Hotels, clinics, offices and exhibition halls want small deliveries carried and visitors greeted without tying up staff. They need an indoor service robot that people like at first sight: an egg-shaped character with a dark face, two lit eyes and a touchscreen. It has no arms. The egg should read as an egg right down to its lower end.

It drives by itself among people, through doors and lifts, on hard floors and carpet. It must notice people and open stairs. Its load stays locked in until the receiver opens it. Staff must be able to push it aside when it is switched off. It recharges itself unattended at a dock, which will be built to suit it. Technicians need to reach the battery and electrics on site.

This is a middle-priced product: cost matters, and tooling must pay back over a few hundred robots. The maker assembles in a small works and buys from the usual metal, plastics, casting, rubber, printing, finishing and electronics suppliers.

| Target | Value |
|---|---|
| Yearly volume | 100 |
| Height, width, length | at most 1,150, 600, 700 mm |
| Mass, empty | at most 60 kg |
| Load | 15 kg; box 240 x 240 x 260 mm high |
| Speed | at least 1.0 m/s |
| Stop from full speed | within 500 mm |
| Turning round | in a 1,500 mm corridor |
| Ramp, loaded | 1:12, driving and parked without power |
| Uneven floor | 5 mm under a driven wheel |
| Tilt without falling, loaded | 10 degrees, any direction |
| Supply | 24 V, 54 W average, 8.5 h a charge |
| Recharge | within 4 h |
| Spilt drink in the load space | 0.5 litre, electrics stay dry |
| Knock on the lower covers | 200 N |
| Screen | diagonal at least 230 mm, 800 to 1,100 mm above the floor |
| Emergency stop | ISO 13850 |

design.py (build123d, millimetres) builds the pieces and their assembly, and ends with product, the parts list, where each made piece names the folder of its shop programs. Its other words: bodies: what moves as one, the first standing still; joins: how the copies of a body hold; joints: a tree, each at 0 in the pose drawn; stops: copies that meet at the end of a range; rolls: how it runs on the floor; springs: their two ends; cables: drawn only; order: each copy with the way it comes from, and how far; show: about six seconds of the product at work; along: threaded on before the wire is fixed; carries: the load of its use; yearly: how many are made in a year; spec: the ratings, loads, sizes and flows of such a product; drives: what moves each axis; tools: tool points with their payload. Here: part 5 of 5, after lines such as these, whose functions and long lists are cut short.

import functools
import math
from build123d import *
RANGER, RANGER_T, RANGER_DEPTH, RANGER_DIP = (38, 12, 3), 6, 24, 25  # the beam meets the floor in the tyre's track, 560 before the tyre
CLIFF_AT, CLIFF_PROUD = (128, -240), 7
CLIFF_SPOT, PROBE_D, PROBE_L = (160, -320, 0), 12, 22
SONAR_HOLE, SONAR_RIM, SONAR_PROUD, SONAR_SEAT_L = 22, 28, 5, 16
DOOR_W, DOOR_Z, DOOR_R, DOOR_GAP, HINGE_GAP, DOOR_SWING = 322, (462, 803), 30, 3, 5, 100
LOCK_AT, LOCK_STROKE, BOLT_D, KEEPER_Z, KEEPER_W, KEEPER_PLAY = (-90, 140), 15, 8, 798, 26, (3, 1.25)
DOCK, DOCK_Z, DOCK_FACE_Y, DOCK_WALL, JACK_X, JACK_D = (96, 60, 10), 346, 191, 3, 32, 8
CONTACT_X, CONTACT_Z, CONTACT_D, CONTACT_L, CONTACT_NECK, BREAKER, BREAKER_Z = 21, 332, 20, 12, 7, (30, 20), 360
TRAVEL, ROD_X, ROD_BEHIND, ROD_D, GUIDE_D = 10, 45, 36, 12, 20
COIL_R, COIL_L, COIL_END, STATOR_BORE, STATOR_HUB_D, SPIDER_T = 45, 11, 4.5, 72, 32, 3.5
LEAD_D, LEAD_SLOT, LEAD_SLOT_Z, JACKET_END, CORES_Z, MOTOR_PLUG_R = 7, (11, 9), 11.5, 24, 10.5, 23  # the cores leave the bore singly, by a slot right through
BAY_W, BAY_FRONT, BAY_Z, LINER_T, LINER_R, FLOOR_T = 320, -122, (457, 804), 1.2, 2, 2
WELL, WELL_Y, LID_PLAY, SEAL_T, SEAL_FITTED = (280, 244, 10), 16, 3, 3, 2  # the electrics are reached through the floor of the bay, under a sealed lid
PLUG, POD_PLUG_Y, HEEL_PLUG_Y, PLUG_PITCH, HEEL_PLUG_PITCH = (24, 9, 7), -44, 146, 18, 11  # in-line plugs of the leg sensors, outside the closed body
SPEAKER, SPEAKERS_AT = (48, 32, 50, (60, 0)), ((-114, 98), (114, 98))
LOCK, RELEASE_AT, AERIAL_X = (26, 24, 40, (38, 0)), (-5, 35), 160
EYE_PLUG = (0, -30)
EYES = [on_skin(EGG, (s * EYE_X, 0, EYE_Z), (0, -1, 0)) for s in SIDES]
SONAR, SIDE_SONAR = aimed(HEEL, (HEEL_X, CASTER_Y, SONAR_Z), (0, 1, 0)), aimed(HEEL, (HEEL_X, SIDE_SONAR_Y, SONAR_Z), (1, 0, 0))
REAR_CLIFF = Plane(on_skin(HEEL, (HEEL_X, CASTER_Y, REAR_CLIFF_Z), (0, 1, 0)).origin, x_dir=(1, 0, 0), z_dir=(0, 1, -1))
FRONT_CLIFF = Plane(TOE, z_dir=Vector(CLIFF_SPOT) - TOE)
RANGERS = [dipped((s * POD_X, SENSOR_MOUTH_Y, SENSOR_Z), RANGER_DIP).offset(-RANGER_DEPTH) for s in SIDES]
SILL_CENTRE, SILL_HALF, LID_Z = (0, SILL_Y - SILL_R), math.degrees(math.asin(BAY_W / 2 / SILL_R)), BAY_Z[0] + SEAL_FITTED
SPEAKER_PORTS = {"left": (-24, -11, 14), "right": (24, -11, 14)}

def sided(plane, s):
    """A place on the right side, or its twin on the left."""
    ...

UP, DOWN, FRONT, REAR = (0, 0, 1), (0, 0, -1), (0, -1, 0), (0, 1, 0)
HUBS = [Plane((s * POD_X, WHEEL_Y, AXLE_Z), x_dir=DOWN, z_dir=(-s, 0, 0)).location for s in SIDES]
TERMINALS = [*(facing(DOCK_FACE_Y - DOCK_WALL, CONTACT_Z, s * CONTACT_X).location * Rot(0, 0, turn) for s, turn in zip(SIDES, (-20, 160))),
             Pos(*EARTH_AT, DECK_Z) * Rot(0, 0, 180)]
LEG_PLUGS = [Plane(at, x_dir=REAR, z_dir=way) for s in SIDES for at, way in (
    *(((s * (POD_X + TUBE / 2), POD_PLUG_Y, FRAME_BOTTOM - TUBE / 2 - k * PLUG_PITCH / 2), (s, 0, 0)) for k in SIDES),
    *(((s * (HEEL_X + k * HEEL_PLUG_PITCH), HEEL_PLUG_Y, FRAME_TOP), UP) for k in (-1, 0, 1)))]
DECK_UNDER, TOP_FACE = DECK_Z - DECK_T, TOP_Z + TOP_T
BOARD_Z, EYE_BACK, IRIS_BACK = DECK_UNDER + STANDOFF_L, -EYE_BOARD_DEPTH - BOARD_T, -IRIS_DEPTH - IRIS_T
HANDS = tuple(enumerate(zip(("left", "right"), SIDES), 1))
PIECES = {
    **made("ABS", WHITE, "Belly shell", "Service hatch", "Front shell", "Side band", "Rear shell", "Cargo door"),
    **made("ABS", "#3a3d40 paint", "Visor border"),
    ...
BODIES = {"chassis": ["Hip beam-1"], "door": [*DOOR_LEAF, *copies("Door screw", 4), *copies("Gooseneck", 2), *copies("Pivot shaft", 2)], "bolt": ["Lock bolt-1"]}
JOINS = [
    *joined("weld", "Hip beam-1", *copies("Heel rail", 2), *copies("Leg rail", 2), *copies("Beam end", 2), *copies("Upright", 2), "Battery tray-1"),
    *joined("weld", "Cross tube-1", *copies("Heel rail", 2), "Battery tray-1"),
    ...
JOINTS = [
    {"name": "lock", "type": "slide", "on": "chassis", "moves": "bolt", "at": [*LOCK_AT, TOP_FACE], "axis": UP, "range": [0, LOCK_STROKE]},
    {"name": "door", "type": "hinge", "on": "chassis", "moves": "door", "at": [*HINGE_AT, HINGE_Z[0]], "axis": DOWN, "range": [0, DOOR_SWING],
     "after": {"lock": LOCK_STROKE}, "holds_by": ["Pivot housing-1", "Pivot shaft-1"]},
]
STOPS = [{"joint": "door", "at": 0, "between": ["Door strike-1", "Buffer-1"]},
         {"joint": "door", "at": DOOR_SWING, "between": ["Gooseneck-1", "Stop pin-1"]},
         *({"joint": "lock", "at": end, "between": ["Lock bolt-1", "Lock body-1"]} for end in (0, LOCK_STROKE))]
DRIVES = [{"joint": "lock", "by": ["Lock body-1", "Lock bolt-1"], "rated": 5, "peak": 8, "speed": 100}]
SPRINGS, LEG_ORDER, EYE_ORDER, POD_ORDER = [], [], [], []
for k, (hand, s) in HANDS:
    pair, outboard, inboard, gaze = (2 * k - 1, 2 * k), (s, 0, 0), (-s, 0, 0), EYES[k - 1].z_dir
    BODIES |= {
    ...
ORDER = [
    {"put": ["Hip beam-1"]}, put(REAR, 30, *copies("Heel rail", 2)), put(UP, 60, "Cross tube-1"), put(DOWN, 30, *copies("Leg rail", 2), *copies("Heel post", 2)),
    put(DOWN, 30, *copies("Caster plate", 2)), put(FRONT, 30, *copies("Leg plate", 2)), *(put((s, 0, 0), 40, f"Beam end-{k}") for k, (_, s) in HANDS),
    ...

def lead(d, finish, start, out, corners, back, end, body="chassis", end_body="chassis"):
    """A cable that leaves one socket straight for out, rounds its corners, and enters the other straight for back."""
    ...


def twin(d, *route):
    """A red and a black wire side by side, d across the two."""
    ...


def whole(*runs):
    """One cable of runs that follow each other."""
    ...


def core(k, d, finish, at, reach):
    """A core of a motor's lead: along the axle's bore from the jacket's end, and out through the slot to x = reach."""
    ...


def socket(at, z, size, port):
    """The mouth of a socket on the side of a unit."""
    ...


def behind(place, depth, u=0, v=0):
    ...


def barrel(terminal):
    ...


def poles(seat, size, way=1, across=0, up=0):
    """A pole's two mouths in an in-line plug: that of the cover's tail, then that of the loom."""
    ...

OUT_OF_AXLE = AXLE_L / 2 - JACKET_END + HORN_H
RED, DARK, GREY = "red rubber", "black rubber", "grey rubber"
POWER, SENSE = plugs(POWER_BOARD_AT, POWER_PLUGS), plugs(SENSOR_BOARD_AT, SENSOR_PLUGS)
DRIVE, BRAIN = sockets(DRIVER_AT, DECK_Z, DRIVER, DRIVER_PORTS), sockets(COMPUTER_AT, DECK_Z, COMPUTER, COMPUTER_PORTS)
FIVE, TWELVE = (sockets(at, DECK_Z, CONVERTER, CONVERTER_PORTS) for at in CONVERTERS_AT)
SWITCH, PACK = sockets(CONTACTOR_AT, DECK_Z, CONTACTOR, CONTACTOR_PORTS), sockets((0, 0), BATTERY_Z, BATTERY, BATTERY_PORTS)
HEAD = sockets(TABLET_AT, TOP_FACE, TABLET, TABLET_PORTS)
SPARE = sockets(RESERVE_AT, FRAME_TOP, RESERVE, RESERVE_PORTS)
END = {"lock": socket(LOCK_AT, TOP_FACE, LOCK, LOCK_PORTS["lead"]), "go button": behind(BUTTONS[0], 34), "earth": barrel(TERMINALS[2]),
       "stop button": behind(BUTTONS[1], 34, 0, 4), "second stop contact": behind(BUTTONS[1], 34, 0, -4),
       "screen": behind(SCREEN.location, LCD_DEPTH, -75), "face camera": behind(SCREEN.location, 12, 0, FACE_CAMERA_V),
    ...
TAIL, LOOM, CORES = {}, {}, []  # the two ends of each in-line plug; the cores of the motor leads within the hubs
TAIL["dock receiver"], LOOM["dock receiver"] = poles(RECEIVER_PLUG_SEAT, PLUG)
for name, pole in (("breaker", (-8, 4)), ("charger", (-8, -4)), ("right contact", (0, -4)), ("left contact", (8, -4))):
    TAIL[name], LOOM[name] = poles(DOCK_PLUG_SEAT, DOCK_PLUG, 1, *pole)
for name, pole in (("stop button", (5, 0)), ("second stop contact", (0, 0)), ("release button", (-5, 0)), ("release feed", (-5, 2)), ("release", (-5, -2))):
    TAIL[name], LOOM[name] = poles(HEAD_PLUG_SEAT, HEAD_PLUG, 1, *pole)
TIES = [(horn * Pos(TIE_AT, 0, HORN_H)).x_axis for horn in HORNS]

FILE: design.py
for k, (hand, s) in HANDS:
    END |= {f"{hand} motor": (HUBS[k - 1] * Pos(0, 0, JACKET_END)).z_axis, f"{hand} range": behind(RANGERS[k - 1].location, RANGER_T, s * 13),
            f"{hand} front cliff": behind(sided(FRONT_CLIFF, s), PROBE_L - CLIFF_PROUD), f"{hand} rear cliff": behind(sided(REAR_CLIFF, s), PROBE_L),
            f"{hand} sonar": behind(sided(SONAR, s), PROBE_L - SONAR_PROUD), f"{hand} side sonar": behind(sided(SIDE_SONAR, s), PROBE_L - SONAR_PROUD),
            f"{hand} eye": behind(EYES[k - 1].location, -EYE_BACK, *EYE_PLUG),
            f"{hand} aerial": Axis((s * (AERIAL_X - 13), 0, TOP_FACE + 4), (-s, 0, 0)),
            f"{hand} speaker": socket(SPEAKERS_AT[k - 1], TOP_FACE, SPEAKER, SPEAKER_PORTS["right" if s < 0 else "left"]),
            f"{hand} contact": barrel(TERMINALS[k - 1]), f"breaker {hand}": Axis((s * 8, DOCK_FACE_Y - 26, BREAKER_Z), FRONT)}
    for name, seat, way in zip(("range", "front cliff", "sonar", "rear cliff", "side sonar"), LEG_PLUGS[5 * k - 5:], (-1, -1, 1, 1, 1)):
        TAIL[f"{hand} {name}"], LOOM[f"{hand} {name}"] = poles(seat, PLUG, way)
    CORES += [*(core(k, 1.8, finish, (1.6, 1.9 * n), COIL_R - COIL_L / 2) for n, finish in enumerate((RED, "yellow rubber", "blue rubber"), -1)),
              core(k, 2.6, GREY, (-1.4, -1.6), -MOTOR_PLUG_R), core(k, 2.2, DARK, (-1.4, 1.8), -MOTOR_PLUG_R)]  # phases; Hall sensors and encoder; brake

# 24 V, 30 A: pack (own protection) > breaker > contactor > motor driver > both motors, 6 A rated and 14 A peak each; 4 mm2, back to the pack from the driver.
# 24 V, 6 A: tapped before the contactor, 2.5 mm2 > power board > fuses of 5 A (12 V converter), 2 A (5 V converter) and 2 A (contactor coil, lock); a suppressor diode clamps it.
# 29 V, 8 A: dock contacts > ideal diode and 10 A fuse on the power board > pack, full in 3 hours. 29 V, 3 A: hand charger's socket > diode > the same fuse.
# Neither needs power from the pack, so a flat one recovers; off the dock the contacts are dead.
# 12 V, 5 A: converter > control computer (USB to depth camera and scanner) and screen computer (screen, face camera, microphone, speakers, aerials).
# 5 V, 3 A: converter > sensor board > range, cliff and sonar sensors and dock receiver, and by its transistors eyes, button lamp and fan.
# Each motor's lead carries three phases of 1 mm2, seven signal cores for Hall sensors and encoder, and the brake's pair (24 V, 0.4 A) to the driver.
# The boards' small plugs are keyed by series: JST XH for 24 V, PH for 5 V, and ZH for signals (door switch 2 pins, computer 3, CAN 4, board to board 5).
# The frame is bonded to minus at one screw in the deck.
# The stop is of category 1. The button's second contact opens the driver's stop input: the motors brake at 2.5 m/s2 (6.7 N m a wheel loaded, 8.9 down 1:12),
# and the holding brakes fall at standstill. Its first contact feeds an off-delay on the power board, which drops the contactor after 0.6 to 1.6 s, whatever the software does.
# From 1.2 m/s the robot stands in 0.58 s and 410, delay included, and the range sensors see a drop 560 before the tyres. The computers keep running.
# On a loss of supply the brakes fall at once, and the driver holds the same ramp on the motors' own current down to 0.3 m/s: 430.
# 24 V, 2 A: the pack's auxiliary outlet, ahead of breaker and contactor > release button > the driver's release input > both brake coils, 0.8 A.
# While the button is held, a stopped or switched-off robot is pushed with 13 N. It ends work with 20 Wh left: an hour of release.
# The reserve battery's leads join the loom in the pack's auxiliary and minus plugs, so it feeds the button with the pack flat, failed or unplugged.
# A diode in each keeps the one from feeding the other.
# The lock reports its bolt and the door switch the door, each to an input of the power board, which feeds the contactor only with both shut.
# The sonars look level, rearward and to both sides of the tail. Reversing and the tail's swing are held to 0.3 m/s, and stop in 50.
# Battery door, rear shell's buttons and leg sensors have looped tails that unplug from the frame and leave with their covers; the face's leads let it come 130 forward.
CABLES = [
    *CORES,
    lead(4.5, RED, PACK["plus"], 18, [(35, 106, 285), (-45, 106, 285), (-45, 128, 345)], 35, END["breaker left"]),
    lead(4.5, RED, END["breaker right"], 33, [(-46, 133, 257), (22, 102, 331), (27, 134, 354)], 24, TAIL["breaker"]),
    lead(4.5, RED, LOOM["breaker"], 18, [(97, 67, 358), (88, 94, 368), (91, 142, 423)], 12, SWITCH["in"]),
    lead(4.5, RED, SWITCH["out"], 6, [], 6, DRIVE["plus"]),
    lead(4.5, DARK, PACK["minus"], 12, [(-87, 120, 377), (-102, 124, 414)], 16, DRIVE["minus"]),
    lead(3.5, RED, SWITCH["tap"], 3, [(119, 52, 421)], 13, POWER["battery"]),
    lead(3.5, DARK, DRIVE["return"], 12, [(65, 20, 440), (100, 15, 440)], 28, POWER["battery"]),
    lead(3.5, RED, END["right contact"], 14, [(-16, 144, 342), (24, 131, 315), (64, 118, 302), (71, 143, 360)], 12, TAIL["right contact"]),
    lead(3.5, RED, LOOM["right contact"], 23, [(111, 84, 360), (120, 110, 334), (87, 122, 447)], 16, POWER["dock"]),
    lead(3.5, DARK, END["left contact"], 13, [(6, 146, 326), (30, 128, 292), (78, 114, 300), (78, 146, 360)], 16, TAIL["left contact"]),
    lead(3.5, DARK, LOOM["left contact"], 20, [(71, 24, 354), (108, 115, 353), (100, 126, 434)], 24, POWER["dock"]),
    *twin(4, END["charger"], 33, [(28, 133, 310), (74, 126, 315), (73, 156, 359)], 16, TAIL["charger"]),
    *twin(4, POWER["charger"], 18, [(97, 125, 441), (95, 131, 362), (70, 78, 345)], 24, LOOM["charger"]),
    lead(3, GREY, END["dock receiver"], 18, [(-36, 138, 300), (-66, 124, 300)], 14, TAIL["dock receiver"]),
    lead(3, GREY, LOOM["dock receiver"], 18, [(-80, 92, 366), (-101, 124, 368), (-97, 130, 444), (-85, 38, 446)], 26, SENSE["dock receiver"]),
    *twin(3, POWER["contactor"], 11, [(87, 47, 422)], 8, SWITCH["coil"]),
    *twin(4, POWER["12 V converter"], 21, [(111, -47, 421)], 8, TWELVE["in"]),
    *twin(4, POWER["5 V converter"], 11, [(69, -41, 441), (-82, -25, 444)], 9, FIVE["in"]),
    *twin(4, TWELVE["out"], 19, [(144, -49, 449), (105, -79, 436)], 15, BRAIN["supply"]),
    *twin(4, TWELVE["out"], 9, [(149, -31, 419), (180, 18, 461), (168, 13, 701), (179, 27, 825), (137, 65, 825)], 30, HEAD["supply"]),
    *twin(4, FIVE["out"], 7, [(-89, -43, 422)], 19, SENSE["supply"]),
    lead(3, GREY, POWER["sensor board"], 20, [], 20, SENSE["power board"]),
    *twin(3, POWER["stop button"], 19, [(144, 10, 434), (168, 26, 456), (171, 31, 702), (168, 30, 830), (154, 124, 826)], 30, LOOM["stop button"]),
    *twin(3, TAIL["stop button"], 12, [(18, 120, 850), (25, 25, 870), (5, 25, 905)], 20, END["stop button"]),
    *twin(3, TAIL["second stop contact"], 18, [(10, 120, 846), (12, 20, 860), (-8, 22, 895)], 24, END["second stop contact"]),
    *twin(3, TAIL["release button"], 24, [(30, 130, 858), (45, 25, 875), (70, 25, 910)], 20, END["release button"]),
    lead(1.5, RED, PACK["auxiliary"], 8, [(-92, 128, 380), (-92, 128, 440), (60, 60, 450), (177, 30, 450), (178, 31, 700), (181, 30, 836), (158, 128, 834)],
         30, LOOM["release feed"]),
    lead(1.5, RED, SPARE["plus"], 100, [], 7, PACK["auxiliary"]),
    lead(1.5, DARK, SPARE["minus"], 100, [], 7, PACK["minus"]),
    lead(1.5, DARK, DRIVE["release"], 8, [(-76, 78, 442), (60, 54, 450), (177, 27, 449), (178, 27, 700), (181, 26, 822), (162, 126, 818)], 30, LOOM["release"]),
    *twin(2.5, POWER["door switch"], 21, [(16, 3, 453), (-141, 30, 451), (-173, 31, 452), (-169, 38, 697), (-171, 34, 845), (-81, 75, 851), (-65, 140, 846)],
          8, END["door switch"]),
    lead(3, GREY, POWER["lock"], 18, [(5, 10, 441), (-152, 27, 446), (-174, 37, 452), (-173, 37, 700), (-176, 33, 835), (-156, 145, 840)], 19, END["lock"]),
    lead(3, GREY, SENSE["driver"], 14, [(-62, 16, 443)], 16, DRIVE["can"]),
    lead(3, GREY, SENSE["computer"], 4, [(-46, -25, 439)], 3, BRAIN["link"]),
    *twin(2.5, SENSE["fan"], 23, [(-39, 34, 426)], 12, END["fan"]),
    lead(3, GREY, SENSE["go button"], 8, [(-169, 25, 435), (-171, 27, 709), (-168, 23, 824), (-122, 23, 872), (-40, 20, 950), (100, 30, 940), (115, -30, 870)], 12, END["go button"]),
    *twin(3, SENSE["left eye"], 17, [(-201, -44, 440), (-209, -80, 685), (-186, -116, 565), (-157, -144, 681)], 36, END["left eye"]),
    *twin(3, SENSE["right eye"], 30, [(-112, -61, 448), (-75, -134, 448), (-63, -146, 577), (40, -158, 514), (53, -143, 652)], 12, END["right eye"]),
    lead(4, GREY, BRAIN["network"], 25, [(-150, -60, 440), (-176, 27, 446), (-175, 27, 700), (-177, 23, 832), (-130, 45, 830)], 25, HEAD["network"]),
    lead(3.5, DARK, BRAIN["camera"], 6, [(101, -126, 416), (92, -125, 381)], 6, END["depth camera"]),
    lead(3.5, DARK, BRAIN["scanner"], 14, [(82, -140, 440), (70, -128, 520), (56, -128, 655)], 22, END["scanner"]),
    whole(lead(LEAD_D, DARK, END["left motor"], OUT_OF_AXLE, [], 5, -TIES[0], "left axle", "left axle"),
          lead(LEAD_D, DARK, TIES[0], 50, [(-106, -112, 190)], 32, TIES[1], "left axle"),
          lead(LEAD_D, DARK, -TIES[1], 18, [(-144, -2, 202), (-141, -6, 268), (-134, 75, 344), (-97, 116, 380)], 24, DRIVE["left motor"])),
    lead(3, GREY, END["left range"], 19, [(-185, -129, 347), (-202, -68, 301), (-204, -131, 254), (-238, -80, 215)], 11, TAIL["left range"]),
    lead(3, GREY, LOOM["left range"], 23, [(-168, -9, 238), (-155, -10, 257), (-159, -5, 373), (-151, -5, 428)], 10, SENSE["left range"]),
    lead(3, GREY, END["left front cliff"], 14, [(-109, -206, 201), (-163, -148, 316), (-226, -109, 252), (-251, -76, 184)], 10, TAIL["left front cliff"]),
    lead(3, GREY, LOOM["left front cliff"], 24, [(-170, -6, 224), (-154, -4, 260), (-157, -2, 370), (-151, -2, 420)], 11, SENSE["left front cliff"]),
    lead(3, GREY, END["left sonar"], 19, [(-61, 241, 158), (-71, 183, 198), (-101, 170, 318), (-107, 214, 275)], 34, TAIL["left sonar"]),
    lead(3, GREY, LOOM["left sonar"], 24, [(-130, 72, 275), (-137, 51, 294), (-157, 7, 363), (-153, 3, 428)], 10, SENSE["left sonar"]),
    lead(3, GREY, END["left rear cliff"], 10, [(-119, 293, 166), (-177, 249, 162), (-188, 162, 190), (-137, 155, 326), (-118, 217, 280)], 28, TAIL["left rear cliff"]),
    lead(3, GREY, LOOM["left rear cliff"], 36, [(-136, 65, 273), (-142, 45, 294), (-162, 8, 364), (-154, -1, 420)], 11, SENSE["left rear cliff"]),
    lead(3, GREY, END["left side sonar"], 40, [(-150, 275, 168), (-150, 262, 215), (-160, 174, 198), (-138, 162, 308), (-132, 212, 272)], 34, TAIL["left side sonar"]),
    lead(3, GREY, LOOM["left side sonar"], 69, [(-156, 53, 278), (-140, -20, 309), (-163, -16, 350), (-166, 18, 431)], 10, SENSE["left side sonar"]),
    lead(2, DARK, END["left aerial"], 40, [], 20, HEAD["left aerial"]),
    *twin(2.5, END["left speaker"], 6, [], 6, HEAD["left speaker"]),
    whole(lead(LEAD_D, DARK, END["right motor"], OUT_OF_AXLE, [], 5, -TIES[2], "right axle", "right axle"),
          lead(LEAD_D, DARK, TIES[2], 50, [(106, -112, 190)], 32, TIES[3], "right axle"),
          lead(LEAD_D, DARK, -TIES[3], 18, [(144, -2, 202), (141, -6, 268), (134, 75, 344), (97, 116, 380)], 24, DRIVE["right motor"])),
    lead(3, GREY, END["right range"], 21, [(182, -130, 346), (199, -69, 298), (204, -133, 252), (237, -78, 216)], 14, TAIL["right range"]),
    lead(3, GREY, LOOM["right range"], 25, [(167, -8, 238), (154, -7, 259), (160, -3, 373), (146, -3, 435), (20, -12, 438)], 12, SENSE["right range"]),
    lead(3, GREY, END["right front cliff"], 16, [(106, -206, 200), (165, -150, 315), (226, -110, 253), (249, -72, 184)], 12, TAIL["right front cliff"]),
    lead(3, GREY, LOOM["right front cliff"], 24, [(170, -6, 224), (154, -3, 261), (164, -2, 370), (150, -6, 434), (-10, -19, 439)], 12, SENSE["right front cliff"]),
    lead(3, GREY, END["right sonar"], 19, [(59, 241, 161), (69, 182, 199), (97, 169, 318), (108, 212, 274)], 35, TAIL["right sonar"]),
    lead(3, GREY, LOOM["right sonar"], 25, [(130, 72, 275), (137, 51, 294), (156, 8, 363), (152, -1, 434), (20, 14, 448)], 18, SENSE["right sonar"]),
    lead(3, GREY, END["right rear cliff"], 14, [(122, 297, 158), (177, 239, 153), (174, 163, 184), (127, 152, 326), (121, 223, 277)], 40, TAIL["right rear cliff"]),
    lead(3, GREY, LOOM["right rear cliff"], 45, [(138, 60, 266), (142, 40, 290), (163, 6, 361), (163, 5, 440), (20, 20, 446)], 20, SENSE["right rear cliff"]),
    lead(3, GREY, END["right side sonar"], 40, [(150, 275, 168), (150, 262, 215), (156, 174, 198), (134, 162, 308), (132, 212, 272)], 34, TAIL["right side sonar"]),
    lead(3, GREY, LOOM["right side sonar"], 49, [(140, 67, 279), (149, 49, 301), (168, 3, 359), (164, -2, 443), (-10, -24, 446)], 22, SENSE["right side sonar"]),
    lead(2, DARK, END["right aerial"], 40, [], 20, HEAD["right aerial"]),
    *twin(2.5, END["right speaker"], 6, [], 6, HEAD["right speaker"]),
    lead(4, DARK, HEAD["screen"], 25, [(-40, 5, 915), (-105, 10, 915), (-100, -40, 850)], 40, END["screen"]),
    lead(2.5, DARK, HEAD["camera"], 25, [(90, -15, 870), (70, 0, 950)], 30, END["face camera"]),
    lead(3, DARK, HEAD["microphone"], 14, [(-20, 125, 855), (-20, 60, 900)], 25, END["microphone"]),
    *twin(3, DRIVE["stop"], 12, [(60, 32, 447), (150, 36, 446), (173, 37, 452), (173, 37, 700), (176, 34, 828), (158, 124, 822)], 30, LOOM["second stop contact"]),
    lead(3.5, DARK, END["earth"], 3, [(-117, 35, 418)], 40, DRIVE["return"]),
]

product = {
    "name": "U08 service robot",
    "yearly": 100,
    "pieces": PIECES,
    "bodies": BODIES,
    "joins": JOINS,
    "joints": JOINTS,
    "stops": STOPS,
    "springs": SPRINGS,
    "drives": DRIVES,
    "rolls": {"along": FRONT, "wheels": [[f"{hand} {joint}", f"{tread}-{k}"] for k, (hand, _) in HANDS for joint, tread in (("wheel", "Tyre"), ("caster", "Caster wheel"))]},
    "tools": [{"on": "Bay lid-1", "at": [0, WELL_Y, LID_Z + FLOOR_T], "payload_kg": 15}],
    "carries": [{"on": ["Bay lid-1"], "newtons": 150}],
    "cables": CABLES,
    "order": ORDER,
    "show": [
        {"light": True, "seconds": 0.4},
        {"move": {"roll": 500}, "seconds": 1.2},
        {"move": {"left springing": TRAVEL, "right springing": TRAVEL}, "seconds": 0.3},
        {"move": {"left springing": 0, "right springing": 0}, "seconds": 0.3},
        {"move": {"lock": LOCK_STROKE}, "seconds": 0.2},
        {"move": {"door": DOOR_SWING}, "seconds": 1},
        {"move": {"door": 0}, "seconds": 1},
        {"move": {"lock": 0}, "seconds": 0.2},
        {"move": {"left swivel": 180, "right swivel": -180}, "seconds": 0.5},
        {"move": {"roll": 0}, "seconds": 1.2},
    ],
    "spec": {"grams": 50000, "size": [None, None, 1000], "volts": 24, "watts": 54, "run_hours": 8.5},
}
